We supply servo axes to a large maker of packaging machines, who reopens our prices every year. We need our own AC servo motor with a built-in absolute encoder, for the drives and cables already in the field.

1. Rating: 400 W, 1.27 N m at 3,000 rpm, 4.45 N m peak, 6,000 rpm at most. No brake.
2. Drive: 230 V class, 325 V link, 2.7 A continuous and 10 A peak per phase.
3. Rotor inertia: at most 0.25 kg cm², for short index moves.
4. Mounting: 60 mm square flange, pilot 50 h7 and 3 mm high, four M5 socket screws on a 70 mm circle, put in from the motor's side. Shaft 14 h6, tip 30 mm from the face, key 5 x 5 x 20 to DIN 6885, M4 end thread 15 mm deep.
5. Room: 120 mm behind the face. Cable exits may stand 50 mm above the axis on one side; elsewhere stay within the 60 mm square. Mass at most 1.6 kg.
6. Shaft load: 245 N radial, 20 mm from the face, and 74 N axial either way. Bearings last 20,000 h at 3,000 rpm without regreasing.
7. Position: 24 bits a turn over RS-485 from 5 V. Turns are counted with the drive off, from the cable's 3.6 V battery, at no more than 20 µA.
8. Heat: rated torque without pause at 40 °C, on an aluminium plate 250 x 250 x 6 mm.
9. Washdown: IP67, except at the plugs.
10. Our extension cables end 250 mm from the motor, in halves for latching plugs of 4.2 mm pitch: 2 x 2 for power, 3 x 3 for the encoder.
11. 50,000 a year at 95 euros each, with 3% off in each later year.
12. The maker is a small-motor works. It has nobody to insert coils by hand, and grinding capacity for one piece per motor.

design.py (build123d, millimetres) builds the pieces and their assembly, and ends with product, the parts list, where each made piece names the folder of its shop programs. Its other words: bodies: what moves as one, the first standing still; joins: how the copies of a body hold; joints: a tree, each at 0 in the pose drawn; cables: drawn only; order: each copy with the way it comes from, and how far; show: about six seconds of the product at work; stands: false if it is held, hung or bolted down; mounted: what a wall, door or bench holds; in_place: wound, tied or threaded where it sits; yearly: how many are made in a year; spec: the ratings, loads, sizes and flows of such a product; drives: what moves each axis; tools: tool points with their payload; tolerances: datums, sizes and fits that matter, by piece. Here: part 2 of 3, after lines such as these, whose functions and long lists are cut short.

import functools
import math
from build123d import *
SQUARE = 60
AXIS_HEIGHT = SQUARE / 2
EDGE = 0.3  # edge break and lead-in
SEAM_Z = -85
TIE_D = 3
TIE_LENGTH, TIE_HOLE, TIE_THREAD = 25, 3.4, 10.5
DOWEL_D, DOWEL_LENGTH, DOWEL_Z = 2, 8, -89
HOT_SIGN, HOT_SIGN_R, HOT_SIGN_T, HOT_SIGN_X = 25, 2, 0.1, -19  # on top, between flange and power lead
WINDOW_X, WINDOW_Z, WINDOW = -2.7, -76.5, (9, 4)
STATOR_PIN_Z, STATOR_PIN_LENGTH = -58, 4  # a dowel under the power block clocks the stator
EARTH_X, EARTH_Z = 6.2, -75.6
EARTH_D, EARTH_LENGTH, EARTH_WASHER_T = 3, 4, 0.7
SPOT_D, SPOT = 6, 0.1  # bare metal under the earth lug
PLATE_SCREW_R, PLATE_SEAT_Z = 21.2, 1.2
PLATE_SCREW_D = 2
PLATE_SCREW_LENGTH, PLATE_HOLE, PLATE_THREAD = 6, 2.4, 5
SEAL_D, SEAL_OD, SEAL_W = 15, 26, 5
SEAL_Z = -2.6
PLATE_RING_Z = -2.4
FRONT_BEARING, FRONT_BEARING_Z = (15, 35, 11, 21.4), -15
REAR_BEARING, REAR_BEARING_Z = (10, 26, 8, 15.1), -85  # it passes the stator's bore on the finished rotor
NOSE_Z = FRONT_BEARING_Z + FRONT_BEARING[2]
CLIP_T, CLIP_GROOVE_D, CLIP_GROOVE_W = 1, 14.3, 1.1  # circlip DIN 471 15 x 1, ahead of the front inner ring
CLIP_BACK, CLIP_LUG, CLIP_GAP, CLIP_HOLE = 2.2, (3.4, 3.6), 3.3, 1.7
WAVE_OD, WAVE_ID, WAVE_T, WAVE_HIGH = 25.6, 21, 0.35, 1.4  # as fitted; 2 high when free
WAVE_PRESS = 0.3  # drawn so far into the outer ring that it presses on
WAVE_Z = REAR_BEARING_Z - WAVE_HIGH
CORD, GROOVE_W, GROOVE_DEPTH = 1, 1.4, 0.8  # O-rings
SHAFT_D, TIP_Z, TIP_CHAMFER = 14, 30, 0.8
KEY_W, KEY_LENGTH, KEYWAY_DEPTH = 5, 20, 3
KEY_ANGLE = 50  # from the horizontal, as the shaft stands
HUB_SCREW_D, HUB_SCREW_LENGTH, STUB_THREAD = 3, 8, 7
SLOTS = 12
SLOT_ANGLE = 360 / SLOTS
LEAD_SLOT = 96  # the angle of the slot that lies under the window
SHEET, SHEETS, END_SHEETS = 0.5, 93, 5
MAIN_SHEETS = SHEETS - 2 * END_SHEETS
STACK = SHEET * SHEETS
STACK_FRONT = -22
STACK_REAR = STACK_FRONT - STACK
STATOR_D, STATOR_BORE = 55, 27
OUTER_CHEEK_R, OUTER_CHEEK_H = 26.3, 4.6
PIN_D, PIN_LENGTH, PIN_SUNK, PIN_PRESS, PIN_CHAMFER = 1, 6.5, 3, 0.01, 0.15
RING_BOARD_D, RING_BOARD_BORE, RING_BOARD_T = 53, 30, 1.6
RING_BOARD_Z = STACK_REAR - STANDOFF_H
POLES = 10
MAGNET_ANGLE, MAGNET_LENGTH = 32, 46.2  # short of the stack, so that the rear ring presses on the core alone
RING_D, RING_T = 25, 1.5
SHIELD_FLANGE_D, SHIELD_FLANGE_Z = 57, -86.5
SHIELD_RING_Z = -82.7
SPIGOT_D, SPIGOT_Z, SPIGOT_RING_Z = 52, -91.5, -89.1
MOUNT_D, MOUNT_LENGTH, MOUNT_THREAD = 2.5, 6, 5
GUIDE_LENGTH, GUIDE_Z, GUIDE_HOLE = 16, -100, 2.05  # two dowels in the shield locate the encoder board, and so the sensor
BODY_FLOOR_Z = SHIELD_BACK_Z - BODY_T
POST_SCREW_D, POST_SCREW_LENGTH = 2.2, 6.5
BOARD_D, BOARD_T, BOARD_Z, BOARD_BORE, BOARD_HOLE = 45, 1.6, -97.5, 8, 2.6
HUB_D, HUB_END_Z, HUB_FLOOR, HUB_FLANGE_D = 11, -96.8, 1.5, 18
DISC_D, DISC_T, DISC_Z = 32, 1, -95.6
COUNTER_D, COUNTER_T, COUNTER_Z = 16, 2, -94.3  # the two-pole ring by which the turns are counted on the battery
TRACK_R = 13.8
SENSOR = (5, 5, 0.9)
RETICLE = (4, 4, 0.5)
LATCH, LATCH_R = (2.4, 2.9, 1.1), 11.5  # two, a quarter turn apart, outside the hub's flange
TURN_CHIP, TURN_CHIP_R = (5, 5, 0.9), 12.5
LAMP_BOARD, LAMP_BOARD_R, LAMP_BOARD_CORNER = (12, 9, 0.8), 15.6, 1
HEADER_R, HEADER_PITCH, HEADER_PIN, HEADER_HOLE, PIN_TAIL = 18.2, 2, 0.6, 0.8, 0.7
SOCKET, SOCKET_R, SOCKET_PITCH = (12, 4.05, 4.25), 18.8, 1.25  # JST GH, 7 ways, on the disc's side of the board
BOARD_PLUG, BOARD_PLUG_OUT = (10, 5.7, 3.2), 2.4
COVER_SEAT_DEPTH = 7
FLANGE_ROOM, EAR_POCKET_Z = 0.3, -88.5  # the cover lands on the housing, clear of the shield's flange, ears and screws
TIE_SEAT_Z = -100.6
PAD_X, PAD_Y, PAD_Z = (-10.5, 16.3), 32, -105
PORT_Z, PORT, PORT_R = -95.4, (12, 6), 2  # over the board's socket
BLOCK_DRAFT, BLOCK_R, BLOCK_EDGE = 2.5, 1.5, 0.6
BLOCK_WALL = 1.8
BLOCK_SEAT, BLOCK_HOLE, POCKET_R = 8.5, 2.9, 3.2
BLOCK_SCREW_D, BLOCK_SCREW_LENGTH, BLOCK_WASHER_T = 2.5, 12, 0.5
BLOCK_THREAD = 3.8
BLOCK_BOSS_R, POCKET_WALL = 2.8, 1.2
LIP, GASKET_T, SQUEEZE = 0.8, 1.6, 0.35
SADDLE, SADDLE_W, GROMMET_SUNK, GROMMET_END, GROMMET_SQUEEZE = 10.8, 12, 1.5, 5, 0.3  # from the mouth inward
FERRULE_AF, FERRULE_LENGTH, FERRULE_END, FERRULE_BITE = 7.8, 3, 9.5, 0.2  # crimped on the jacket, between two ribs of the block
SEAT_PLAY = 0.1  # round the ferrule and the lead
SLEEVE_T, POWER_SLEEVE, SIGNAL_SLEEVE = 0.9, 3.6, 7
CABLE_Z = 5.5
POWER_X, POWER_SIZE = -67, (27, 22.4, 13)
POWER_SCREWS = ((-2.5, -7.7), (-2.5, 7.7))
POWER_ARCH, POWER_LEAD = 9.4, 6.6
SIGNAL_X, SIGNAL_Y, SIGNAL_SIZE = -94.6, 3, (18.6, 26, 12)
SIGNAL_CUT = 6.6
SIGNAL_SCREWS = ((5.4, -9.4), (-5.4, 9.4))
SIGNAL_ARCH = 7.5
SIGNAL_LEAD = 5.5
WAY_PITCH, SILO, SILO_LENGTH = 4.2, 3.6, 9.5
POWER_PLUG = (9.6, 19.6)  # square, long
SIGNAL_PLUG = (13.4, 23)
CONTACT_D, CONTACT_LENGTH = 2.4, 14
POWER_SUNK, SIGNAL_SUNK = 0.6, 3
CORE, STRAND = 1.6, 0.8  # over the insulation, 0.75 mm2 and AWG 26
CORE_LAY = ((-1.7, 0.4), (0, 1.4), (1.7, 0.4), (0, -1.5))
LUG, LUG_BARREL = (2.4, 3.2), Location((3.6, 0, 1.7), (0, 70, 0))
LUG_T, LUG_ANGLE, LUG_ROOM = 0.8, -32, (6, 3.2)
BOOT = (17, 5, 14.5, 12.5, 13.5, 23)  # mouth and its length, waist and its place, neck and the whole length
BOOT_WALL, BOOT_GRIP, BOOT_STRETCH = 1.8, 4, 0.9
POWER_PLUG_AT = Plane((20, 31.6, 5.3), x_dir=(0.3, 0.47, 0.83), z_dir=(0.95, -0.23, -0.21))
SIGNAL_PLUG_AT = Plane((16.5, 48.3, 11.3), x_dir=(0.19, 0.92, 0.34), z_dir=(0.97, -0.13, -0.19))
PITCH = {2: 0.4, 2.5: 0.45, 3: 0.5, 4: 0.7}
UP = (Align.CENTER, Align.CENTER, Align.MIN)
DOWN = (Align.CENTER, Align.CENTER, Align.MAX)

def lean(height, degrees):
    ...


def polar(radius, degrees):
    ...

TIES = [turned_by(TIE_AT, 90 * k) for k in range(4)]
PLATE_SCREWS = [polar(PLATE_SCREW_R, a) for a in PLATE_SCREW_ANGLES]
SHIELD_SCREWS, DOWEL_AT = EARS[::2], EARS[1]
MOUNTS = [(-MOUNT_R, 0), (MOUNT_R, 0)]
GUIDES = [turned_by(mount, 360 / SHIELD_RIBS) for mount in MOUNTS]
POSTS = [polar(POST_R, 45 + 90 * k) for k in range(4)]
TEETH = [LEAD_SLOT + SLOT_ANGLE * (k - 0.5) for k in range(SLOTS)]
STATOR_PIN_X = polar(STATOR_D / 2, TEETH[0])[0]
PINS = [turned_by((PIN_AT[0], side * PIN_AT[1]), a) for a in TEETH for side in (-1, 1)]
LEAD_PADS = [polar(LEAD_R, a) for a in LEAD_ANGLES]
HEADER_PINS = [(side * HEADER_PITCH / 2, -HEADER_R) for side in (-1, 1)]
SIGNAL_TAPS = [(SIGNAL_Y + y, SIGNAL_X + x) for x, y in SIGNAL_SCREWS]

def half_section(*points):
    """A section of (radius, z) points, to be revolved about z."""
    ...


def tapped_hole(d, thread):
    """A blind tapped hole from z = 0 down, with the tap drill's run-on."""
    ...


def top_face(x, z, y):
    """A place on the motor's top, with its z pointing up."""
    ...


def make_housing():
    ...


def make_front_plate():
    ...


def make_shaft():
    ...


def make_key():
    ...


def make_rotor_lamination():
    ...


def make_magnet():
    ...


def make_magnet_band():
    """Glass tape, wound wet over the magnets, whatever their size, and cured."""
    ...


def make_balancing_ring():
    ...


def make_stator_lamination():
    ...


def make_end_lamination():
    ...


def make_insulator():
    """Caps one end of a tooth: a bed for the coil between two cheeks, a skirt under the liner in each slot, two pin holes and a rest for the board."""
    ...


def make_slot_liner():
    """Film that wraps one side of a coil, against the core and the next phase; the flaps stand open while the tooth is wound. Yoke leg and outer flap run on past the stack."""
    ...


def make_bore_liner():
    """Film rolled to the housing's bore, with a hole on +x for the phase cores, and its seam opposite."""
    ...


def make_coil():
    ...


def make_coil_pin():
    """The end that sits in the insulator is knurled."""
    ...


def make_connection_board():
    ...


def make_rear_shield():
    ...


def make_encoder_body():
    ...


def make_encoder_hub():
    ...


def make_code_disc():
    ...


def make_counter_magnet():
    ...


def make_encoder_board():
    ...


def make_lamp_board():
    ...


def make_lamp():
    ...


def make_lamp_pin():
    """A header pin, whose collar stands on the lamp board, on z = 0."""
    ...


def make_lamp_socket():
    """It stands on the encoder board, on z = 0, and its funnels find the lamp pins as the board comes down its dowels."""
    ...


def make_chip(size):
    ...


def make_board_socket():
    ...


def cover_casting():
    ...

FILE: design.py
def make_rear_cover():
    seat, recess, ledge = SPIGOT_D / 2, SHIELD_FLANGE_D / 2 + FLANGE_ROOM, SHIELD_FLANGE_Z - FLANGE_ROOM
    with BuildPart() as cover:
        add(cover_casting())
        revolve(half_section((0, SEAM_Z + 1), (SQUARE, SEAM_Z + 1), (SQUARE, SEAM_Z), (recess, SEAM_Z), (recess, ledge), (seat + EDGE, ledge), (seat, ledge - 2 * EDGE),
                             (seat, SEAM_Z - COVER_SEAT_DEPTH), (0, SEAM_Z - COVER_SEAT_DEPTH)), Axis.Z, mode=Mode.SUBTRACT)
        split(bisect_by=top_face(0, 0, PAD_Y), keep=Keep.BOTTOM)
        with Locations(*[(x, y, SEAM_Z) for x, y in TIES]):
            Cylinder(TIE_HOLE / 2, SEAM_Z - TIE_SEAT_Z + 0.5, align=DOWN, mode=Mode.SUBTRACT)
        with Locations((*DOWEL_AT, SEAM_Z)):
            Cylinder(DOWEL_D / 2 + 0.05, SEAM_Z - DOWEL_Z + 1, align=DOWN, mode=Mode.SUBTRACT)
        # port and screw holes under the encoder block
        with BuildSketch(top_face(0, PORT_Z, PAD_Y)):
            RectangleRounded(*PORT, PORT_R)
        extrude(amount=-9, mode=Mode.SUBTRACT)
        with Locations(*[top_face(x, z, PAD_Y) for x, z in SIGNAL_TAPS]):
            add(tapped_hole(BLOCK_SCREW_D, BLOCK_THREAD), mode=Mode.SUBTRACT)
    return cover.part


# ---------------------------------------------------------------- cable blocks
def power_plan(inset):
    with BuildSketch() as plan:
        RectangleRounded(POWER_SIZE[0] - 2 * inset, POWER_SIZE[1] - 2 * inset, max(BLOCK_R - inset, 0.7))
    return plan.sketch


def signal_plan(inset):
    """The far front corner is cut off, so that the lead passes the power block."""
    x, y = SIGNAL_SIZE[0] / 2 - inset, SIGNAL_SIZE[1] / 2 - inset
    cut = SIGNAL_CUT - inset * (2 - math.sqrt(2))
    with BuildSketch() as plan:
        Polygon((-x, -y), (x, -y), (x, y - cut), (x - cut, y), (-x, y), align=None)
        fillet(plan.vertices(), max(BLOCK_R - inset, 0.7))
    return plan.sketch


def side_pockets(radius):
    with BuildSketch() as pockets:
        with Locations(*[(x, y + math.copysign(5, y)) for x, y in POWER_SCREWS]):
            SlotCenterToCenter(10, 2 * radius, rotation=90)
    return pockets.sketch


def corner_pockets(radius):
    with BuildSketch() as pockets:
        with Locations(*[(x + math.copysign(5, x), y + math.copysign(5, y)) for x, y in SIGNAL_SCREWS]):
            RectangleRounded(10 + 2 * radius, 10 + 2 * radius, radius)
    return pockets.sketch


# each block's mouth: z points along the lead, out of the block
POWER_MOUTH = Plane((POWER_SIZE[0] / 2, 0, 0), x_dir=(0, 1, 0), z_dir=(1, 0, 0))
SIGNAL_MOUTH = Plane(((SIGNAL_SIZE[0] - SIGNAL_CUT) / 2, (SIGNAL_SIZE[1] - SIGNAL_CUT) / 2, 0), x_dir=(-1, 1, 0), z_dir=(1, 1, 0))


def arch(width):
    """An arch round the lead, splayed toward its foot."""
    r = width / 2
    x, y = polar(r, BLOCK_DRAFT)
    foot = x + lean(CABLE_Z + y, BLOCK_DRAFT)
    with BuildSketch() as section:
        with BuildLine():
            Polyline((-x, CABLE_Z + y), (-foot, 0), (foot, 0), (x, CABLE_Z + y))
            ThreePointArc((x, CABLE_Z + y), (0, CABLE_Z + r), (-x, CABLE_Z + y))
        make_face()
    return section.sketch


def ferrule_seat():
    """The upper half of the ferrule's hexagon, open toward the gasket: it keeps the lead from twisting."""
    top = FERRULE_AF / 2 + SEAT_PLAY
    side = top / math.cos(math.radians(30))
    half = [(side + lean(CABLE_Z, 1), 0), (side, CABLE_Z), (side / 2, CABLE_Z + top)]
    with BuildSketch() as section:
        Polygon(*half, *[(-x, y) for x, y in half[::-1]], align=None)
    return section.sketch


def bay(mouth, section, start, end):
    """A room of that section along the lead, between two depths from the mouth; its ends lean in."""
    with BuildPart() as room:
        with BuildSketch(Plane(mouth.offset(-(start + end) / 2).origin, x_dir=mouth.x_dir, z_dir=(0, 0, 1))):
            Rectangle(2 * SADDLE_W, end - start)
        extrude(amount=SADDLE_W, taper=0.6)
        extrude(mouth.offset(1 - start) * section, end - start + 2, dir=-mouth.z_dir, mode=Mode.INTERSECT)
    return room.part


@functools.cache
def block_room(plan, pockets, height, mouth, width, lead):
    """The room in a block: what its core forms. The saddle has a bay for the grommet and one for the ferrule."""
    floor = BLOCK_SEAT - BLOCK_WALL
    with BuildPart() as room:
        extrude(plan(BLOCK_WALL), height - BLOCK_WALL, taper=1)
        extrude(pockets(BLOCK_BOSS_R), floor, taper=-1, mode=Mode.SUBTRACT)
        extrude(Pos(Z=floor) * pockets(POCKET_R + POCKET_WALL), height, taper=-1, mode=Mode.SUBTRACT)
        with BuildSketch(Plane(mouth.origin, x_dir=mouth.x_dir, z_dir=(0, 0, 1))):
            Rectangle(SADDLE_W, 2 * SADDLE)
        extrude(amount=height, taper=-1, mode=Mode.SUBTRACT)
        extrude(plan(LIP), GASKET_T - SQUEEZE)
        extrude(mouth.offset(-SADDLE - 0.4) * arch(lead + 2 * SEAT_PLAY), SADDLE + 1, dir=mouth.z_dir)
        add(bay(mouth, arch(width), -1, GROMMET_END + 2 * SEAT_PLAY))
        add(bay(mouth, ferrule_seat(), FERRULE_END - FERRULE_LENGTH - 1.5 * SEAT_PLAY, FERRULE_END + 1.5 * SEAT_PLAY))
    return room.part


def block(plan, pockets, height, mouth, width, lead, screws, blend):
    with BuildSketch(Plane.XY.offset(BLOCK_SEAT)) as crown:
        add(plan(lean(BLOCK_SEAT, BLOCK_DRAFT)))
        before = [v.center() for v in crown.vertices()]
        add(pockets(POCKET_R), mode=Mode.SUBTRACT)
        fillet([v for v in crown.vertices() if all((v.center() - p).length > 0.01 for p in before)
                and all(math.dist((v.X, v.Y), screw) > POCKET_R + 0.01 for screw in screws)], blend)
    with BuildPart() as hood:
        extrude(plan(0), BLOCK_SEAT, taper=BLOCK_DRAFT)
        fillet(hood.faces().sort_by(Axis.Z)[-1].edges(), BLOCK_EDGE)  # stays along the screws' ledges
        upright = extrude(Pos(Z=-BLOCK_EDGE) * crown.sketch, height - BLOCK_SEAT + BLOCK_EDGE, mode=Mode.PRIVATE).solid()
        add(upright.draft(upright.faces().filter_by(Axis.Z, reverse=True), Plane.XY.offset(BLOCK_SEAT), BLOCK_DRAFT))
        fillet(hood.faces().sort_by(Axis.Z)[-1].edges(), BLOCK_EDGE)
        add(block_room(plan, pockets, height, mouth, width, lead), mode=Mode.SUBTRACT)
        with BuildSketch():
            with Locations(*screws):
                Circle(BLOCK_HOLE / 2)
        extrude(amount=BLOCK_SEAT, taper=-0.5, mode=Mode.SUBTRACT)
    return hood.part


def make_power_block():
    return block(power_plan, side_pockets, POWER_SIZE[2], POWER_MOUTH, POWER_ARCH, POWER_LEAD, POWER_SCREWS, 1)


def make_encoder_block():
    return block(signal_plan, corner_pockets, SIGNAL_SIZE[2], SIGNAL_MOUTH, SIGNAL_ARCH, SIGNAL_LEAD, SIGNAL_SCREWS, 2)


def gasket(plan, mouth, width, lead, screws, port, sleeve):
    """A flat seal with a grommet in the block's arch; the block squeezes both. A sleeve lines the port, for the cores."""
    with BuildPart() as seal:
        extrude(plan(LIP + 0.1), GASKET_T)
        extrude(port, -sleeve)
        with BuildSketch():
            add(port)
            offset(amount=-SLEEVE_T)
        extrude(amount=sleeve, both=True, mode=Mode.SUBTRACT)
        extrude(mouth.offset(-GROMMET_END) * arch(width + 2 * GROMMET_SQUEEZE), GROMMET_END - GROMMET_SUNK, dir=mouth.z_dir)
        with BuildSketch(mouth.offset(-GROMMET_SUNK)):
            add(arch(width))
            with Locations((0, CABLE_Z)):
                Circle(width / 2 - 0.3, mode=Mode.SUBTRACT)
            Rectangle(2 * width, 2 * CABLE_Z - width / 2, mode=Mode.INTERSECT)
        extrude(amount=GROMMET_SUNK - 0.3)
        with BuildSketch(mouth):
            with Locations((0, CABLE_Z)):
                Circle(lead / 2)
        extrude(amount=-GROMMET_END, mode=Mode.SUBTRACT)
        with Locations(*screws):
            Hole(BLOCK_SCREW_D / 2 + 0.1)
    return seal.part


def make_power_gasket():
    with BuildSketch() as port:
        with Locations((WINDOW_Z - POWER_X, WINDOW_X)):
            SlotOverall(*WINDOW, rotation=90)
    with BuildPart() as seal:
        add(gasket(power_plan, POWER_MOUTH, POWER_ARCH, POWER_LEAD, POWER_SCREWS, port.sketch, POWER_SLEEVE))
        with Locations((0, 0, -SQUARE / 2)):
            Cylinder(STATOR_D / 2, POWER_SIZE[0], rotation=(0, 90, 0), mode=Mode.SUBTRACT)  # the sleeve ends flush with the bore, on the bore liner
        with BuildSketch():
            with Locations(Location((EARTH_Z - POWER_X, EARTH_X, 0), LUG_ANGLE)):
                Circle(SPOT_D / 2 + 0.1)
                Rectangle(*LUG_ROOM, align=(Align.MIN, Align.CENTER))
        extrude(amount=GASKET_T, mode=Mode.SUBTRACT)
    return seal.part


def make_encoder_gasket():
    with BuildSketch() as port:
        with Locations((PORT_Z - SIGNAL_X, -SIGNAL_Y)):
            RectangleRounded(*PORT, PORT_R, rotation=90)
    return gasket(signal_plan, SIGNAL_MOUTH, SIGNAL_ARCH, SIGNAL_LEAD, SIGNAL_SCREWS, port.sketch, SIGNAL_SLEEVE)


def make_ferrule(lead):
    """As crimped to a hexagon, biting into the jacket."""
    with BuildPart() as ferrule:
        with BuildSketch():
            RegularPolygon(FERRULE_AF / 2, 6, major_radius=False)
            Circle(lead / 2 - FERRULE_BITE, mode=Mode.SUBTRACT)
        extrude(amount=FERRULE_LENGTH)
    return ferrule.part


def make_earth_lug():
    """Bare crimp ring M3 with its barrel bent up."""
    with BuildPart() as lug:
        with BuildSketch():
            Circle(2.7)
            Circle(1.6, mode=Mode.SUBTRACT)
        extrude(amount=LUG_T)
        with Locations((2, 0, 1.5 * SPOT)):
            Box(2, LUG[0], LUG_T - 1.5 * SPOT, align=(Align.MIN, Align.CENTER, Align.MIN))
        with Locations(LUG_BARREL):
            Cylinder(LUG[0] / 2, LUG[1], align=UP)
            Cylinder(CORE / 2, LUG[1], align=UP, mode=Mode.SUBTRACT)
    return lug.part


# ---------------------------------------------------------------- plugs
def ways(count):
    return [((i - (count - 1) / 2) * WAY_PITCH, (j - (count - 1) / 2) * WAY_PITCH) for i in range(count) for j in range(count)]


def plug(count, size, length, cavity):
    """A latching plug housing; every second silo has two corners cut, which keys it."""
    with BuildPart() as housing:
        with Locations((0, 0, -SILO_LENGTH)):
            Box(size, size, length - SILO_LENGTH, align=DOWN)
        for k, way in enumerate(ways(count)):
            with BuildSketch(Plane((*way, 0))) as silo:
                Rectangle(SILO, SILO)
                if (k // count + k % count) % 2:
                    chamfer(silo.vertices().group_by(Axis.X)[0], 0.8)
            extrude(amount=-SILO_LENGTH)
        with BuildSketch():
            with Locations(*ways(count)):
                add(cavity)
        extrude(amount=-length, mode=Mode.SUBTRACT)
        with BuildSketch(Plane.XZ):
            with Locations((size / 2, -SILO_LENGTH)):
                Polygon((0, -1), (0, -3), (1.4, -3), (1.9, -7.5), (3, -7.5), (2.6, 0), (2.2, 6), (0.5, 6), (0.2, 4.5), (1.3, 4.5), (1.4, -1), align=None)
        extrude(amount=SILO / 2, both=True)
    return housing.part


def make_power_plug():
    return plug(2, *POWER_PLUG, Rectangle(CONTACT_D, CONTACT_D))


def make_encoder_plug():
    return plug(3, *SIGNAL_PLUG, Circle(CONTACT_D / 2))


def make_power_contact():
    with BuildPart() as contact:
        Box(CONTACT_D, CONTACT_D, CONTACT_LENGTH, align=DOWN)
        Box(CONTACT_D - 0.6, CONTACT_D - 0.6, CONTACT_LENGTH / 2, align=DOWN, mode=Mode.SUBTRACT)
    return contact.part


def make_signal_contact():
    with BuildPart() as contact:
        Cylinder(CONTACT_D / 2, CONTACT_LENGTH, align=DOWN)
        Cylinder(CONTACT_D / 2 - 0.3, CONTACT_LENGTH / 2, align=DOWN, mode=Mode.SUBTRACT)
    return contact.part


def make_plug_boot():
    mouth, collar, waist, waist_z, neck, length = BOOT
    grip, slope = SIGNAL_PLUG[0] - BOOT_STRETCH, 2 * lean(collar, 1)
    with BuildPart() as boot:
        for size, corner, z in ((mouth, 0.8, 0), (mouth - slope, 0.8, -collar), (waist, 1.5, -waist_z), (neck, 2, -length)):
            with BuildSketch(Plane.XY.offset(z)):
                RectangleRounded(size, size, corner)
        loft(ruled=True)
        for size, corner, z in ((grip + slope, 0.3, 0), (grip, 0.3, -collar), (waist - 2 * BOOT_WALL, 0.5, -waist_z), (neck - 2 * BOOT_WALL, 1, 1.5 * BOOT_WALL - length)):
            with BuildSketch(Plane.XY.offset(z)):
                RectangleRounded(size, size, corner)
        loft(ruled=True, mode=Mode.SUBTRACT)
        with BuildSketch(Plane.XY.offset(-length)):
            Circle(SIGNAL_LEAD / 2)
        extrude(amount=length - waist_z, taper=-0.6, mode=Mode.SUBTRACT)
    return boot.part


# ---------------------------------------------------------------- standard parts
def make_bearing_ring(bearing, outer):
    """The outer ring is drawn with the balls and shields, which run in the inner ring's groove."""
    bore, outside, width, race = bearing
    ball = (outside - bore) / 7
    with BuildPart() as ring:
        Cylinder((outside if outer else race) / 2, width, align=UP)
        if outer:
            chamfer(ring.edges().filter_by(GeomType.CIRCLE), EDGE)
        Hole((race + 0.5 if outer else bore) / 2)
        with Locations((0, 0, width / 2)):
            Torus((bore + outside) / 4, ball - 0.02 * outer, mode=Mode.ADD if outer else Mode.SUBTRACT)
    return ring.part


def make_circlip():
    inner, eye = CLIP_GROOVE_D / 2, (CLIP_GAP + CLIP_LUG[0]) / 2
    with BuildPart() as clip:
        with BuildSketch() as flat:
            with Locations((0, 0.2 * CLIP_BACK)):
                Circle(inner + 0.8 * CLIP_BACK)
            with Locations((-eye, -0.6 * inner), (eye, -0.6 * inner)):
                Rectangle(CLIP_LUG[0], inner + CLIP_LUG[1], align=(Align.CENTER, Align.MAX))
            Circle(inner + CLIP_LUG[1], mode=Mode.INTERSECT)
            Circle(inner, mode=Mode.SUBTRACT)
            Rectangle(CLIP_GAP, CLIP_GROOVE_D, align=(Align.CENTER, Align.MAX), mode=Mode.SUBTRACT)
            fillet(flat.vertices(), EDGE)
            with Locations(*[(x, -math.sqrt((inner + CLIP_LUG[1] - CLIP_HOLE) ** 2 - eye ** 2)) for x in (-eye, eye)]):
                Circle(CLIP_HOLE / 2, mode=Mode.SUBTRACT)
        extrude(amount=CLIP_T)
    return clip.part


def make_wave_washer():
    wave = (WAVE_HIGH + WAVE_PRESS - WAVE_T) / 2
    rims = [Edge.make_spline([(*polar(d / 2, a), wave + wave * math.cos(math.radians(3 * a))) for a in range(0, 360, 10)], periodic=True) for d in (WAVE_ID, WAVE_OD)]
    with BuildPart() as washer:
        extrude(Face.make_surface_from_curves(*rims), amount=WAVE_T, dir=(0, 0, 1))
    return washer.part


def make_shaft_seal():
    r, h, w = SEAL_D / 2, (SEAL_OD - SEAL_D) / 2, SEAL_W
    ring = [(0.93, 0), (1, 0.1), (1, 0.9), (0.93, 1), (0.76, 1), (0.72, 0.95), (0.72, 0.28)]
    lip = [(0.3, 0.28), (0.25, 0.42), (0.3, 0.56), (0.3, 0.76), (0.36, 0.8), (0.36, 0.88), (0.3, 0.95), (0.23, 0.95), (0, 0.72), (0.205, 0.28), (0.22, 0)]
    with BuildPart() as seal:
        with BuildSketch(Plane.XZ):
            Polygon(*[(r + a * h, b * w) for a, b in ring], *[(r + a * w, b * w) for a, b in lip], align=None)
            with Locations((r + 0.34 * w, 0.66 * w)):
                Circle(0.07 * w)  # the garter spring
        revolve(axis=Axis.Z)
    return seal.part


def make_o_ring(bore):
    with BuildPart() as ring:
        Torus((bore + CORD) / 2, CORD / 2)
    return ring.part


PAN_HEADS = {2: (4, 1.6), 2.2: (4.2, 1.8), 2.5: (5, 2.1), 3: (5.6, 2.4)}


def make_pan_screw(d, length, washer=0.0):
    """Cross-recessed pan head screw; with washer, a captive one lies under the head."""
    across, high = PAN_HEADS[d]
    with BuildPart() as screw:
        with Locations((0, 0, washer)):
            Cylinder(across / 2, high, align=UP)
        fillet(screw.edges().sort_by(Axis.Z)[-1], 0.55 * high)
        if washer:
            Cylinder(across / 2 + 0.1, washer, align=UP)
        Cylinder(d / 2, length - washer, align=DOWN)
        chamfer(screw.edges().sort_by(Axis.Z)[0], 0.12 * d)
        with BuildSketch(Plane.XY.offset(washer + high)):
            Rectangle(0.55 * across, 0.14 * across)
            Rectangle(0.14 * across, 0.55 * across)
        extrude(amount=-0.55 * high, mode=Mode.SUBTRACT)
    return screw.part


def make_hot_sign():
    """A triangle that points to the rear; its print is not drawn."""
    with BuildPart() as sign:
        with BuildSketch() as face:
            Polygon(*[polar(HOT_SIGN / math.sqrt(3), a) for a in (60, 180, 300)], align=None)
            fillet(face.vertices(), HOT_SIGN_R)
        extrude(amount=HOT_SIGN_T)
    return sign.part


def make_hub_screw():
    with BuildPart() as screw:
        Cylinder(2.75, 3, align=UP)
        Cylinder(HUB_SCREW_D / 2, HUB_SCREW_LENGTH, align=DOWN)
        with BuildSketch(Plane.XY.offset(3)):
            RegularPolygon(1.25, 6, major_radius=False)
        extrude(amount=-1.6, mode=Mode.SUBTRACT)
    return screw.part


def make_dowel(length):
    with BuildPart() as dowel:
        Cylinder(DOWEL_D / 2, length, align=UP)
        chamfer(dowel.edges().filter_by(GeomType.CIRCLE), 0.2)
    return dowel.part


# ---------------------------------------------------------------- places
MOTOR = Location(Plane((0, 0, AXIS_HEIGHT), x_dir=(0, 1, 0), z_dir=(1, 0, 0)))
ROTOR = MOTOR * Rot(Z=KEY_ANGLE)
REARWARD = Rot(Y=180)
TOOTH_AT = [MOTOR * Rot(Z=a) for a in TEETH]
MAIN_LEVELS = range(END_SHEETS, SHEETS - END_SHEETS)
END_LEVELS = [k for k in range(SHEETS) if k not in MAIN_LEVELS]
STACK_MID = STACK_FRONT - STACK / 2
FRONT_MID, REAR_MID = FRONT_BEARING_Z + FRONT_BEARING[2] / 2, REAR_BEARING_Z + REAR_BEARING[2] / 2
POWER_AT = Pos(POWER_X, 0, SQUARE)
LUG_AT = Pos(EARTH_Z, EARTH_X, SQUARE - SPOT) * Rot(Z=LUG_ANGLE)
SIGNAL_AT = Pos(SIGNAL_X, SIGNAL_Y, AXIS_HEIGHT + PAD_Y)
POWER_LEAD_AT = POWER_AT * POWER_MOUTH.location * Pos(0, CABLE_Z)
SIGNAL_LEAD_AT = SIGNAL_AT * SIGNAL_MOUTH.location * Pos(0, CABLE_Z)
SOCKET_AT = MOTOR * Pos(0, SOCKET_R, BOARD_Z)
BOARD_PLUG_AT = SOCKET_AT * Pos(0, BOARD_PLUG_OUT + (SOCKET[1] - BOARD_PLUG[1]) / 2, (SOCKET[2] - BOARD_PLUG[2]) / 2)
LAMP_Z = BODY_FLOOR_Z - LAMP_BOARD[2]
BOOT_AT = SIGNAL_PLUG_AT.location * Pos(Z=BOOT_GRIP - SIGNAL_PLUG[1])
SIGNAL_WAYS = ways(3)[:2] + ways(3)[3:5] + ways(3)[6:]

if __name__ == "__main__":
    lamination, rotor_lamination, insulator, liner, coil = make_stator_lamination(), make_rotor_lamination(), make_insulator(), make_slot_liner(), make_coil()
    end_lamination, pin, lamp_pin, magnet, ring = make_end_lamination(), make_coil_pin(), make_lamp_pin(), make_magnet(), make_balancing_ring()
    plate_screw, tie_screw = make_pan_screw(PLATE_SCREW_D, PLATE_SCREW_LENGTH), make_pan_screw(TIE_D, TIE_LENGTH)
    mount_screw, post_screw = make_pan_screw(MOUNT_D, MOUNT_LENGTH), make_pan_screw(POST_SCREW_D, POST_SCREW_LENGTH)
    block_screw = make_pan_screw(BLOCK_SCREW_D, BLOCK_SCREW_LENGTH, BLOCK_WASHER_T)
    power_contact, signal_contact, guide, latch = make_power_contact(), make_signal_contact(), make_dowel(GUIDE_LENGTH), make_chip(LATCH)
    assembly = Compound(children=[
        MOTOR * make_housing(),  # Housing-1
        MOTOR * make_front_plate(),  # Front plate-1
        MOTOR * Pos(Z=SEAL_Z) * make_shaft_seal(),  # Shaft seal-1
        MOTOR * Pos(Z=PLATE_RING_Z) * make_o_ring(33),  # Plate O-ring-1
        *[MOTOR * Pos(x, y, PLATE_SEAT_Z) * plate_screw for x, y in PLATE_SCREWS],  # Plate screw
        *[at * Pos(Z=STACK_REAR + k * SHEET) * lamination for at in TOOTH_AT for k in MAIN_LEVELS],  # Stator lamination
        *[at * Pos(Z=STACK_REAR + k * SHEET) * end_lamination for at in TOOTH_AT for k in END_LEVELS],  # End lamination
        *[at * Pos(Z=STACK_MID) * Rot(X=turn) * Pos(Z=STACK / 2) * insulator for at in TOOTH_AT for turn in (0, 180)],  # Insulator
        *[at * Pos(Z=STACK_MID) * Rot(X=turn) * liner for at in TOOTH_AT for turn in (0, 180)],  # Slot liner
        *[at * Pos(Z=STACK_MID) * coil for at in TOOTH_AT],  # Coil
        *[MOTOR * Pos(x, y, STACK_REAR - OUTER_CHEEK_H + PIN_SUNK - PIN_LENGTH) * pin for x, y in PINS],  # Coil pin
        MOTOR * Pos(Z=RING_BOARD_Z) * REARWARD * make_connection_board(),  # Connection board-1
        MOTOR * Rot(Z=LEAD_SLOT) * Pos(Z=STACK_REAR) * make_bore_liner(),  # Bore liner-1
        Pos(STATOR_PIN_Z, STATOR_PIN_X, SQUARE - STATOR_PIN_LENGTH) * make_dowel(STATOR_PIN_LENGTH),  # Stator pin-1
        ROTOR * make_shaft(),  # Shaft-1
        ROTOR * Pos(SHAFT_D / 2 - KEYWAY_DEPTH, 0, TIP_Z) * make_key(),  # Key-1
        *[ROTOR * Pos(Z=STACK_FRONT - (k + 1) * SHEET) * rotor_lamination for k in range(SHEETS)],  # Rotor lamination
        *[ROTOR * Pos(Z=z) * ring for z in (STACK_FRONT, STACK_REAR - RING_T)],  # Balancing ring
        *[ROTOR * Rot(Z=k * 360 / POLES) * Pos(Z=STACK_FRONT - MAGNET_LENGTH) * magnet for k in range(POLES)],  # Magnet
        ROTOR * Pos(Z=STACK_FRONT - MAGNET_LENGTH) * make_magnet_band(),  # Magnet band-1
        MOTOR * Pos(Z=FRONT_BEARING_Z) * make_bearing_ring(FRONT_BEARING, False),  # Front bearing inner ring-1
        MOTOR * Pos(Z=FRONT_BEARING_Z) * make_bearing_ring(FRONT_BEARING, True),  # Front bearing outer ring-1
        ROTOR * Pos(Z=NOSE_Z) * make_circlip(),  # Circlip-1
        MOTOR * Pos(Z=REAR_BEARING_Z) * make_bearing_ring(REAR_BEARING, False),  # Rear bearing inner ring-1
        MOTOR * Pos(Z=REAR_BEARING_Z) * make_bearing_ring(REAR_BEARING, True),  # Rear bearing outer ring-1
        MOTOR * Pos(Z=WAVE_Z) * make_wave_washer(),  # Wave washer-1
        MOTOR * make_rear_shield(),  # Rear shield-1
        MOTOR * Pos(Z=SHIELD_RING_Z) * make_o_ring(53),  # Housing O-ring-1
        MOTOR * Pos(Z=SPIGOT_RING_Z) * make_o_ring(50),  # Cover O-ring-1
        MOTOR * Pos(*DOWEL_AT, DOWEL_Z) * make_dowel(DOWEL_LENGTH),  # Dowel-1

        *[MOTOR * Pos(x, y, SHIELD_FLANGE_Z) * REARWARD * plate_screw for x, y in SHIELD_SCREWS],  # Shield screw
        *[MOTOR * Pos(x, y, GUIDE_Z) * guide for x, y in GUIDES],  # Encoder dowel
        MOTOR * make_encoder_body(),  # Encoder body-1
        *[MOTOR * Pos(x, y, BODY_FLOOR_Z) * REARWARD * mount_screw for x, y in MOUNTS],  # Encoder screw
        MOTOR * Pos(0, -LAMP_BOARD_R, BODY_FLOOR_Z) * REARWARD * make_lamp_board(),  # Lamp board-1
        MOTOR * Pos(0, -TRACK_R, LAMP_Z) * REARWARD * make_lamp(),  # Encoder lamp-1
        *[MOTOR * Pos(x, y, LAMP_Z) * REARWARD * lamp_pin for x, y in HEADER_PINS],  # Lamp pin
        ROTOR * make_encoder_hub(),  # Encoder hub-1
        ROTOR * Pos(Z=DISC_Z) * make_code_disc(),  # Code disc-1
        ROTOR * Pos(Z=COUNTER_Z) * make_counter_magnet(),  # Counter magnet-1
        ROTOR * Pos(Z=HUB_END_Z) * REARWARD * make_hub_screw(),  # Hub screw-1
        MOTOR * Pos(Z=BOARD_Z) * REARWARD * make_encoder_board(),  # Encoder board-1
        MOTOR * Pos(0, -TRACK_R, BOARD_Z) * make_chip(SENSOR),  # Optical sensor-1
        MOTOR * Pos(0, -TRACK_R, BOARD_Z + SENSOR[2]) * make_chip(RETICLE),  # Reticle-1
        *[MOTOR * Rot(Z=a) * Pos(LATCH_R, 0, BOARD_Z) * latch for a in (0, 90)],  # Turn latch
        MOTOR * Pos(-TURN_CHIP_R, 0, BOARD_Z) * make_chip(TURN_CHIP),  # Turn counter-1
        MOTOR * Pos(0, -HEADER_R, BOARD_Z) * make_lamp_socket(),  # Lamp socket-1
        SOCKET_AT * make_board_socket(),  # Board socket-1
        BOARD_PLUG_AT * make_chip(BOARD_PLUG),  # Board plug-1
        *[MOTOR * Pos(x, y, BOARD_Z - BOARD_T) * REARWARD * post_screw for x, y in POSTS],  # Board screw
        MOTOR * make_rear_cover(),  # Rear cover-1
        *[MOTOR * Pos(x, y, TIE_SEAT_Z) * REARWARD * tie_screw for x, y in TIES],  # Cover screw
        LUG_AT * make_earth_lug(),  # Earth lug-1
        LUG_AT * Pos(Z=LUG_T) * make_pan_screw(EARTH_D, EARTH_LENGTH, EARTH_WASHER_T),  # Earth screw-1
        POWER_AT * make_power_gasket(),  # Power gasket-1
        POWER_LEAD_AT * Pos(Z=-FERRULE_END) * make_ferrule(POWER_LEAD),  # Power ferrule-1
        POWER_AT * make_power_block(),  # Power block-1
        SIGNAL_AT * make_encoder_gasket(),  # Encoder gasket-1
        SIGNAL_LEAD_AT * Pos(Z=-FERRULE_END) * make_ferrule(SIGNAL_LEAD),  # Encoder ferrule-1
        SIGNAL_AT * make_encoder_block(),  # Encoder block-1
        *[at * Pos(x, y, BLOCK_SEAT) * block_screw for at, screws in ((POWER_AT, POWER_SCREWS), (SIGNAL_AT, SIGNAL_SCREWS)) for x, y in screws],  # Block screw
        POWER_PLUG_AT.location * make_power_plug(),  # Power plug-1
        *[POWER_PLUG_AT.location * Pos(x, y, -POWER_SUNK) * power_contact for x, y in ways(2)],  # Power contact
        SIGNAL_PLUG_AT.location * make_encoder_plug(),  # Encoder plug-1
        *[SIGNAL_PLUG_AT.location * Pos(x, y, -SIGNAL_SUNK) * signal_contact for x, y in SIGNAL_WAYS],  # Signal contact
        BOOT_AT * make_plug_boot(),  # Plug boot-1
        Pos(HOT_SIGN_X, 0, SQUARE) * make_hot_sign(),  # Hot-surface sign-1
    ])


# ---------------------------------------------------------------- product
def copies(name, first, last=None):
    return [f"{name}-{k}" for k in (range(first, last + 1) if last else range(1, first + 1))]


def stack(tooth):
    """One tooth's sheets, from the rear."""
    ends = copies("End lamination", 2 * tooth * END_SHEETS + 1, 2 * (tooth + 1) * END_SHEETS)
    return [*ends[:END_SHEETS], *copies("Stator lamination", tooth * MAIN_SHEETS + 1, (tooth + 1) * MAIN_SHEETS), *ends[END_SHEETS:]]


def pair(name, tooth):
    return copies(name, 2 * tooth + 1, 2 * tooth + 2)


def at(place, x=0.0, y=0.0, z=0.0):
    return tuple((place * Pos(x, y, z)).position)


def way(place, x=0.0, y=0.0, z=0.0):
    return tuple((Vector(at(place, x, y, z)) - place.position).normalized())


def cable(d, finish, *points):
    """A cable on the frame. A point is (place, direction), or a bare place through which it runs smoothly."""
    places = [Vector(p[0] if len(p) == 2 else p) for p in points]
    ways_on = [(b - a).normalized() for a, b in zip(places, places[1:])]
    ways_on = [Vector(p[1]) if len(p) == 2 else ways_on[max(k - 1, 0)] + ways_on[min(k, len(ways_on) - 1)] for k, p in enumerate(points)]
    return {"d": d, "finish": finish, "through": [["frame", tuple(p), tuple(w.normalized())] for p, w in zip(places, ways_on)]}


FORWARD, BACKWARD, UPWARD, DOWNWARD = (1, 0, 0), (-1, 0, 0), (0, 0, 1), (0, 0, -1)
POWER_END = POWER_PLUG_AT.location * Pos(Z=-POWER_PLUG[1] - 16)  # where the jacket is stripped
POWER_START = POWER_LEAD_AT * Pos(Z=-SADDLE)
SIGNAL_START = SIGNAL_LEAD_AT * Pos(Z=-SADDLE)
SIGNAL_END = BOOT_AT * Pos(Z=-BOOT[3])
POWER_LOOP = [(-43, 4.5, 65), (-38, 15, 66.5), (-34, 30, 71), (-30, 46, 77), (-27, 63, 84), (-26, 81, 90.5), (-29.5, 98, 94), (-38, 113.5, 95), (-53, 123, 90),
              (-68, 122, 79), (-77.5, 115.5, 68), (-80, 106.5, 57.5), (-76.5, 96.5, 48), (-68.5, 85, 39), (-55, 68, 28), (-36, 49, 18)]
SIGNAL_LOOP = [(-75.5, 29.5, 68.5), (-63, 43, 71), (-54, 52, 74.5), (-45, 62, 80), (-38, 75, 87.5), (-35.5, 88.5, 94.5), (-38.5, 101.5, 99.5), (-46.5, 114.5, 102.5),
               (-58, 122.5, 101.5), (-71, 124.5, 95.5), (-83.5, 121, 86), (-90.5, 111.5, 74), (-92.5, 100, 61), (-89, 90, 51), (-80.5, 80.5, 42), (-66.5, 69.5, 33), (-46, 59, 25)]


def leads():
    return [cable(POWER_LEAD, "black rubber", (at(POWER_START), FORWARD), (at(POWER_START, z=SADDLE), FORWARD), *POWER_LOOP, (at(POWER_END), way(POWER_END, z=1))),
            cable(SIGNAL_LEAD, "black rubber", (at(SIGNAL_START), way(SIGNAL_START, z=1)), (at(SIGNAL_START, z=SADDLE + 2), way(SIGNAL_START, z=1)), *SIGNAL_LOOP,
                  (at(SIGNAL_END, z=-11), way(SIGNAL_END, z=1)), (at(SIGNAL_END), way(SIGNAL_END, z=1)))]


def power_cores():
    """U, V and W from their contacts to their pads, and earth from its contact to the lug."""
    lug = LUG_AT * LUG_BARREL
    inner = [[((WINDOW_Z + 5, WINDOW_X + y + 0.5, SQUARE + CABLE_Z + z), BACKWARD), ((WINDOW_Z, WINDOW_X + y, SQUARE + 1), DOWNWARD),
              ((WINDOW_Z, WINDOW_X + y, SQUARE - WINDOW[1]), DOWNWARD), (at(MOTOR, *pad, RING_BOARD_Z - RING_BOARD_T - CORE / 2), radial(180 + LEAD_SLOT + 30 * y))]
             for (y, z), pad in zip(CORE_LAY, LEAD_PADS)] + [[(at(lug, z=LUG[1]), way(lug, z=-1))]]
    plug_at, cores = POWER_PLUG_AT.location, []
    for colour, lay, ends, (x, y) in zip(("red", "white", "black", "#7fb83a"), CORE_LAY, inner, ways(2)):
        cores += [cable(CORE, colour + " plastic", (at(POWER_START, *lay), BACKWARD), *ends),
                  cable(CORE, colour + " plastic", (at(POWER_END, x / 2, y / 2), way(plug_at, z=1)), (at(plug_at, x, y, -POWER_PLUG[1]), way(plug_at, z=1)),
                        (at(plug_at, x, y, -POWER_SUNK - CONTACT_LENGTH), way(plug_at, z=1)))]
    return cores


def signal_cores():
    """5 V, 0 V, data +, data -, battery +, battery - and the screen, from their contacts to the board's plug."""
    plug_at, cores = SIGNAL_PLUG_AT.location, []
    for k, (colour, (x, y)) in enumerate(zip(("red", "black", "blue", "white", "orange", "brown", "grey"), SIGNAL_WAYS)):
        top = Vector(at(BOARD_PLUG_AT, (3 - k) * SOCKET_PITCH, BOARD_PLUG[1] / 2, BOARD_PLUG[2] / 2))
        port = (PORT_Z - 1.5, (2.3 - k) * SOCKET_PITCH * 0.9, AXIS_HEIGHT + PAD_Y + GASKET_T)
        cores += [cable(STRAND, colour + " plastic", (at(SIGNAL_START, *polar(1.5 * STRAND, 360 / 7 * ((k + 1) // 2) * (-1) ** k)), way(SIGNAL_START, z=-1)), (port, DOWNWARD), (tuple(top), DOWNWARD)),
                  cable(STRAND, colour + " plastic", (at(SIGNAL_END, x / 3, y / 3), way(plug_at, z=1)), (at(plug_at, x, y, -SIGNAL_PLUG[1]), way(plug_at, z=1)),
                        (at(plug_at, x, y, -SIGNAL_SUNK - CONTACT_LENGTH), way(plug_at, z=1)))]
    return cores


def made(folder, material, finish, **more):
    return {"folder": folder, "material": material, "finish": finish, **more}


def bought(name, material, finish, grams, **more):
    return {"bought": name, "material": material, "finish": finish, "grams": grams, **more}


def bearing_seat(nominal, over, z, limits):
    """The band of a seat that is drawn so far over its nominal size."""
    return {"at": [(nominal + over) / 2, 0, z], "size": [round(limit - over, 3) for limit in limits]}


def put(names, direction, travel):
    return {"put": [names] if isinstance(names, str) else names, "from": direction, "travel": travel}


def radial(degrees):
    return way(MOTOR, *polar(1, degrees))


def tooth_steps(k):
    """Stack, cap, line and wind one tooth."""
    front, rear = pair("Insulator", k)
    return {"group": f"tooth {k + 1}", "steps": [
        {"put": stack(k)[:1]}, *[put(sheet, FORWARD, 2) for sheet in stack(k)[1:]],
        put(front, FORWARD, 5), put(rear, BACKWARD, 5),
        *[put(film, radial(TEETH[k] + turn), 8) for film, turn in zip(pair("Slot liner", k), (90, -90))],
        put(pair("Coil pin", k), BACKWARD, 6),
        {"put": [f"Coil-{k + 1}"], "in_place": "wound"}]}


def half_steps(first):
    """Half the ring: each tooth comes square onto the joint of the last, so that no coil slides along another."""
    return {"group": f"half from {first + 1}", "steps": [{"put": [f"@tooth {first + 1}"]},
                                                         *[put(f"@tooth {k + 1}", onto_joint(k), 10) for k in range(first + 1, first + SLOTS // 2)]]}


def onto_joint(tooth):
    return radial(TEETH[tooth] - SLOT_ANGLE / 2 + 90)


ROTOR_SHEETS = copies("Rotor lamination", SHEETS)
MAGNETS = copies("Magnet", POLES)
FRONT_RINGS = ["Front bearing inner ring-1", "Front bearing outer ring-1"]
REAR_RINGS = ["Rear bearing inner ring-1", "Rear bearing outer ring-1"]
POWER_CONTACTS, SIGNAL_CONTACTS = copies("Power contact", 4), copies("Signal contact", len(SIGNAL_WAYS))
BLACK, CASTING, LAMINATION = "#262425 paint", "aluminium A380", "electrical steel M400-50A"

product = {
    "name": "AC servo motor 400 W, 60 mm flange, with absolute encoder",
    "yearly": 50000,
    "pieces": {
        "Housing": made("housing", CASTING, BLACK, inside="aluminium"),  # mounting face and pilot are turned bright after painting; one finish outside
        "Front plate": made("front_plate", CASTING, "aluminium"),
        "Rear shield": made("rear_shield", CASTING, "aluminium"),
        "Rear cover": made("rear_cover", CASTING, BLACK),
        "Shaft": made("shaft", "steel C45", "bright steel"),
        "Stator lamination": made("stator_lamination", LAMINATION, "steel"),
        "End lamination": made("end_lamination", LAMINATION, "steel"),
        "Rotor lamination": made("rotor_lamination", LAMINATION, "steel"),
        "Insulator": made("insulator", "PBT-GF30 V0", "#e8e2cf plastic"),
        "Slot liner": made("slot_liner", "PET", "white plastic"),
        "Bore liner": made("bore_liner", "PET", "white plastic"),
        "Coil": made("coil", "copper", "copper", flexible=True),  # soft enamelled wire, not springy
        "Coil pin": made("coil_pin", "brass C260", "tin"),
        "Connection board": made("connection_board", "FR4", "green plastic"),
        "Balancing ring": made("balancing_ring", "brass C360", "brass"),
        "Encoder body": made("encoder_body", "PPS-GF40", "#3a3028 plastic"),
        "Encoder hub": made("encoder_hub", "aluminium 6061-T6", "aluminium"),
        "Encoder board": made("encoder_board", "FR4", "green plastic"),
        "Lamp board": made("lamp_board", "FR4", "green plastic"),
        "Power block": made("power_block", "PA6-GF30 V0", "#404042 plastic"),
        "Encoder block": made("encoder_block", "PA6-GF30 V0", "#404042 plastic"),
        "Power gasket": made("power_gasket", "rubber FKM", "black rubber"),
        "Encoder gasket": made("encoder_gasket", "rubber FKM", "black rubber"),
        "Plug boot": made("plug_boot", "TPE", "black rubber"),
        "Key": bought("parallel key DIN6885 AB 5 x 5 x 20, steel C45", "steel C45", "bright steel", 3.8),
        "Magnet": bought("arc magnet, neodymium N45SH, 32 degrees x 46.2, magnetised radially", "neodymium", "nickel", 6.1),  # north and south in turn
        "Magnet band": bought("glass-fibre banding tape with epoxy resin, 0.12 thick, class F", "glass fibre, epoxy", "#d9d2a8 plastic", 0.8),
        "Circlip": bought("shaft circlip DIN 471 15 x 1, groove 14.3 x 1.1", "spring steel", "blackened spring steel", 0.7, flexible=True),
        # both bearings are ordered shielded, with clearance C3 and high-temperature polyurea grease
        "Front bearing inner ring": {"bought": "BEARING 6202"},
        "Front bearing outer ring": {"bought": "BEARING 6202"},
        "Rear bearing inner ring": {"bought": "BEARING 6000"},
        "Rear bearing outer ring": {"bought": "BEARING 6000"},
        "Wave washer": bought("wave spring washer for bearing 6000, 25.6 x 21 x 0.35, free 2, 40 N at 1.4", "spring steel", "bright steel", 0.5, flexible=True),
        "Shaft seal": bought("rotary shaft seal 15 x 26 x 5, type A, fkm", "rubber FKM", "black rubber", 4),
        "Plate O-ring": {"bought": "ORING 33x1", "material": "rubber FKM"},
        "Housing O-ring": {"bought": "ORING 53x1", "material": "rubber FKM"},
        "Cover O-ring": {"bought": "ORING 50x1", "material": "rubber FKM"},
        "Dowel": {"bought": "ISO2338 2x8"},
        "Stator pin": {"bought": "ISO2338 2x4"},
        "Encoder dowel": {"bought": "ISO2338 2x16"},
        "Shield screw": {"bought": "ISO7045 M2x6", "finish": "zinc steel"},
        "Plate screw": {"bought": "ISO7045 M2x6", "finish": "zinc steel"},
        "Cover screw": {"bought": "ISO7045 M3x25", "finish": "blackened steel"},
        "Encoder screw": {"bought": "ISO7045 M2.5x6"},
        "Board screw": {"bought": "TAPPING 2.2x6.5"},
        "Hub screw": {"bought": "ISO4762 M3x8"},
        "Earth screw": bought("pan head screw with captive spring washer M3 x 4", "steel", "zinc steel", 0.6,
                              threads=[{"male": True, "d": EARTH_D, "pitch": PITCH[EARTH_D], "from": [0, 0, 0], "to": [0, 0, EARTH_WASHER_T - EARTH_LENGTH]}]),
        "Block screw": bought("pan head screw with captive washer M2.5 x 12", "steel", "steel", 0.7,
                              threads=[{"male": True, "d": BLOCK_SCREW_D, "pitch": PITCH[BLOCK_SCREW_D], "from": [0, 0, 0], "to": [0, 0, BLOCK_WASHER_T - BLOCK_SCREW_LENGTH]}]),
        "Earth lug": bought("bare crimp ring terminal M3, 0.75 mm2", "copper, tinned", "tin", 0.14),
        "Power ferrule": bought("strain-relief crimp ferrule for 6.6 cable", "aluminium", "aluminium", 0.2),
        "Encoder ferrule": bought("strain-relief crimp ferrule for 5.5 cable", "aluminium", "aluminium", 0.25),
        "Code disc": bought("chrome-on-glass code disc 32 x 1, three vernier tracks, bore ground true to them within 0.005", "glass", "clear", 1.7),
        "Counter magnet": bought("ring magnet 16 x 11 x 2, bonded neodymium, 150 C, magnetised across its diameter", "neodymium", "#303030 plastic", 1.2),
        "Reticle": bought("chrome-on-glass reticle 4 x 4", "glass", "clear", 0.02),
        "Turn latch": bought("micropower TMR latch, SOT-23, 125 C", "epoxy", "black plastic", 0.01),
        "Turn counter": bought("low-power microcontroller, QFN 5 x 5, 125 C", "epoxy", "black plastic", 0.06),
        "Optical sensor": bought("optical vernier encoder chip, photodiode array, 24 bit, 3.3 V", "epoxy", "black plastic", 0.06),
        "Encoder lamp": bought("infrared LED 850 nm with lens, 20 mA", "epoxy", "clear", 0.03),
        "Lamp pin": bought("header pin 0.6 with collar", "brass, gold flash", "gold", 0.03),
        "Lamp socket": bought("pin header, female 1x2, 2 mm pitch, 4.3 mm high", "PBT, phosphor bronze", "black plastic", 0.06),
        "Board socket": bought("JST GH socket, 7 ways, side entry, 105 C", "PA9T, brass", "white plastic", 0.3),
        "Board plug": bought("JST GH plug, 7 ways, AWG 30 to 26, 105 C", "PBT, phosphor bronze", "white plastic", 0.2),
        "Power plug": bought("latching plug housing 2 x 2, 4.2 mm pitch, 600 V 13 A", "PA6", "black plastic", 1.2),
        "Encoder plug": bought("latching plug housing 3 x 3, 4.2 mm pitch", "PA6", "black plastic", 3),
        "Power contact": bought("high-current crimp socket contact, 0.75 mm2, 11 A", "copper alloy, tinned", "tin", 0.15),
        "Signal contact": bought("crimp socket contact, AWG 26", "brass, tinned", "tin", 0.12),
        "Hot-surface sign": bought("self-adhesive polyester sign ISO 7010 W017, hot surface, 25 mm, 120 C", "PET", "#f5c211 plastic", 0.04),
    },
    "bodies": {
        "frame": ["Housing-1"],
        "rotor": ["Shaft-1", "Key-1", *ROTOR_SHEETS, *MAGNETS, "Magnet band-1", *copies("Balancing ring", 2), FRONT_RINGS[0], REAR_RINGS[0], "Circlip-1",
                  "Encoder hub-1", "Code disc-1", "Counter magnet-1", "Hub screw-1"],
    },
    "joins": [
        # the sheets carry bonding varnish and are baked to a stack
        *[[a, b, "glue"] for pack in (*map(stack, range(SLOTS)), ROTOR_SHEETS) for a, b in zip(pack, pack[1:])],
        *[[stack(k)[n], stack((k + 1) % SLOTS)[n], "weld"] for k in range(SLOTS) for n in (SHEETS // 4, 3 * SHEETS // 4)],
        *[[stack(k)[SHEETS // 2], "Housing-1", "press"] for k in range(0, SLOTS, 4)],
        # the varnish that the closed stator is dipped in bonds and insulates the winding; it is no piece here
        *[[part, f"Coil-{k + 1}", "glue"] for k in range(SLOTS) for part in pair("Insulator", k) + pair("Slot liner", k)],
        *[[cap, sheet, "glue"] for k in range(SLOTS) for cap, sheet in zip(pair("Insulator", k), (stack(k)[-1], stack(k)[0]))],
        *[[post, pair("Insulator", k)[1], "press"] for k in range(SLOTS) for post in pair("Coil pin", k)],
        # each tail is wrapped round its pin before it is soldered; it is drawn lying against it
        *[[post, f"Coil-{k + 1}", "solder"] for k in range(SLOTS) for post in pair("Coil pin", k)],
        *[[post, "Connection board-1", "solder"] for post in copies("Coil pin", 2 * SLOTS)],
        ["Bore liner-1", "Housing-1", "glue"],
        ["Hot-surface sign-1", "Housing-1", "glue"],
        *[[part, "Shaft-1", "press"] for part in (*ROTOR_SHEETS, *copies("Balancing ring", 2), "Key-1", FRONT_RINGS[0], REAR_RINGS[0])],
        *[[pole, other, "glue"] for pole in MAGNETS for other in ("Balancing ring-1", "Magnet band-1")],
        ["Circlip-1", "Shaft-1", "snap"],
        [FRONT_RINGS[1], "Housing-1", "glue"],
        ["Shaft seal-1", "Front plate-1", "press"],
        *[[dowel, "Housing-1", "press"] for dowel in ("Dowel-1", "Stator pin-1")],
        *[[dowel, "Rear shield-1", "press"] for dowel in copies("Encoder dowel", 2)],
        # thread locker, which comes undone with a driver; it also seals the power block's two holes, which go through the wall
        *[[screw, "Housing-1", "glue"] for screw in (*copies("Plate screw", 3), *copies("Shield screw", 2), *copies("Cover screw", 4), *copies("Block screw", 2))],
        *[[screw, "Rear cover-1", "glue"] for screw in copies("Block screw", 3, 4)],
        *[[screw, "Rear shield-1", "glue"] for screw in copies("Encoder screw", 2)],
        ["Hub screw-1", "Shaft-1", "glue"],
        *[[part, "Encoder hub-1", "glue"] for part in ("Code disc-1", "Counter magnet-1")],
        ["Reticle-1", "Optical sensor-1", "glue"],
        ["Lamp board-1", "Encoder body-1", "glue"],
        *[[part, "Encoder board-1", "solder"] for part in ("Optical sensor-1", "Board socket-1", "Lamp socket-1", *copies("Turn latch", 2), "Turn counter-1")],
        *[[part, "Lamp board-1", "solder"] for part in ("Encoder lamp-1", *copies("Lamp pin", 2))],
        # the board plug holds by its latch, the lamp pins by the socket's springs and the contacts by their lances, which are not drawn
        *[[post, "Lamp socket-1", "press"] for post in copies("Lamp pin", 2)],
        ["Board plug-1", "Board socket-1", "press"],
        *[[contact, "Power plug-1", "press"] for contact in POWER_CONTACTS],
        *[[contact, "Encoder plug-1", "press"] for contact in SIGNAL_CONTACTS],
        ["Plug boot-1", "Encoder plug-1", "press"],  # stretched 7% over it
    ],
    "joints": [{"name": "shaft", "type": "hinge", "on": "frame", "moves": "rotor", "at": [0, 0, AXIS_HEIGHT], "axis": FORWARD}],
    "drives": [{"joint": "shaft", "by": ["Stator lamination-40", "Magnet-1"], "rated": 1.27, "peak": 4.45, "speed": 36000, "brake": False}],
    # Rails, all from the drive in its cabinet, which also holds the fuses, overload protection and safe torque off:
    #   motor: three phases switched from 325 V, 2.4 A rated, 10 A peak; power plug, 0.75 mm2 cores, connection board, coils; earth to the housing's own screw
    #   encoder: 5 V, 0.1 A, and RS-485 data; encoder plug, screened lead, board plug; the board makes 3.3 V for its chips and feeds the lamp through a socket
    #   turn count: 3.6 V, about 15 uA, from the battery in the extension cable, through the same lead, a resistor and a diode that bars charging, to a regulator of its own;
    #     it feeds only the sleeping controller and two TMR latches over the counter magnet, not the optical sensor, the lamp or the line driver
    # The cores run the whole length of each lead and have slack in its block; only their ends are drawn
    "cables": [*leads(), *power_cores(), *signal_cores()],
    "order": [
        *[tooth_steps(k) for k in range(SLOTS)],
        half_steps(0),
        half_steps(SLOTS // 2),
        {"group": "stator", "steps": [{"put": ["@half from 1"]}, put(f"@half from {SLOTS // 2 + 1}", onto_joint(SLOTS // 2), 10), put("Connection board-1", BACKWARD, 6)]},
        # stacked on a mandrel, with the nibs in its guides, and baked to one pack, which is reamed and then pressed on in one stroke, with the shaft's collar on the anvil
        {"group": "rotor core", "steps": [{"put": ROTOR_SHEETS[:1]}, *[put(sheet, BACKWARD, 2) for sheet in ROTOR_SHEETS[1:]]]},
        {"group": "rotor", "steps": [
            {"put": ["Shaft-1"]}, put("Balancing ring-1", BACKWARD, 78), put("@rotor core", BACKWARD, 76), put("Balancing ring-2", BACKWARD, 30),
            *[put(pole, radial(KEY_ANGLE + k * 360 / POLES), 6) for k, pole in enumerate(MAGNETS)], {"put": ["Magnet band-1"], "in_place": "wound"},
            # each bearing is pressed on by its inner ring, with the shaft's other end on the anvil
            put(FRONT_RINGS, FORWARD, 50), put("Circlip-1", FORWARD, 38), put(REAR_RINGS, BACKWARD, 22)]},
        {"group": "front plate", "steps": [{"put": ["Front plate-1"]}, put("Shaft seal-1", FORWARD, 10), put("Plate O-ring-1", BACKWARD, 6)]},
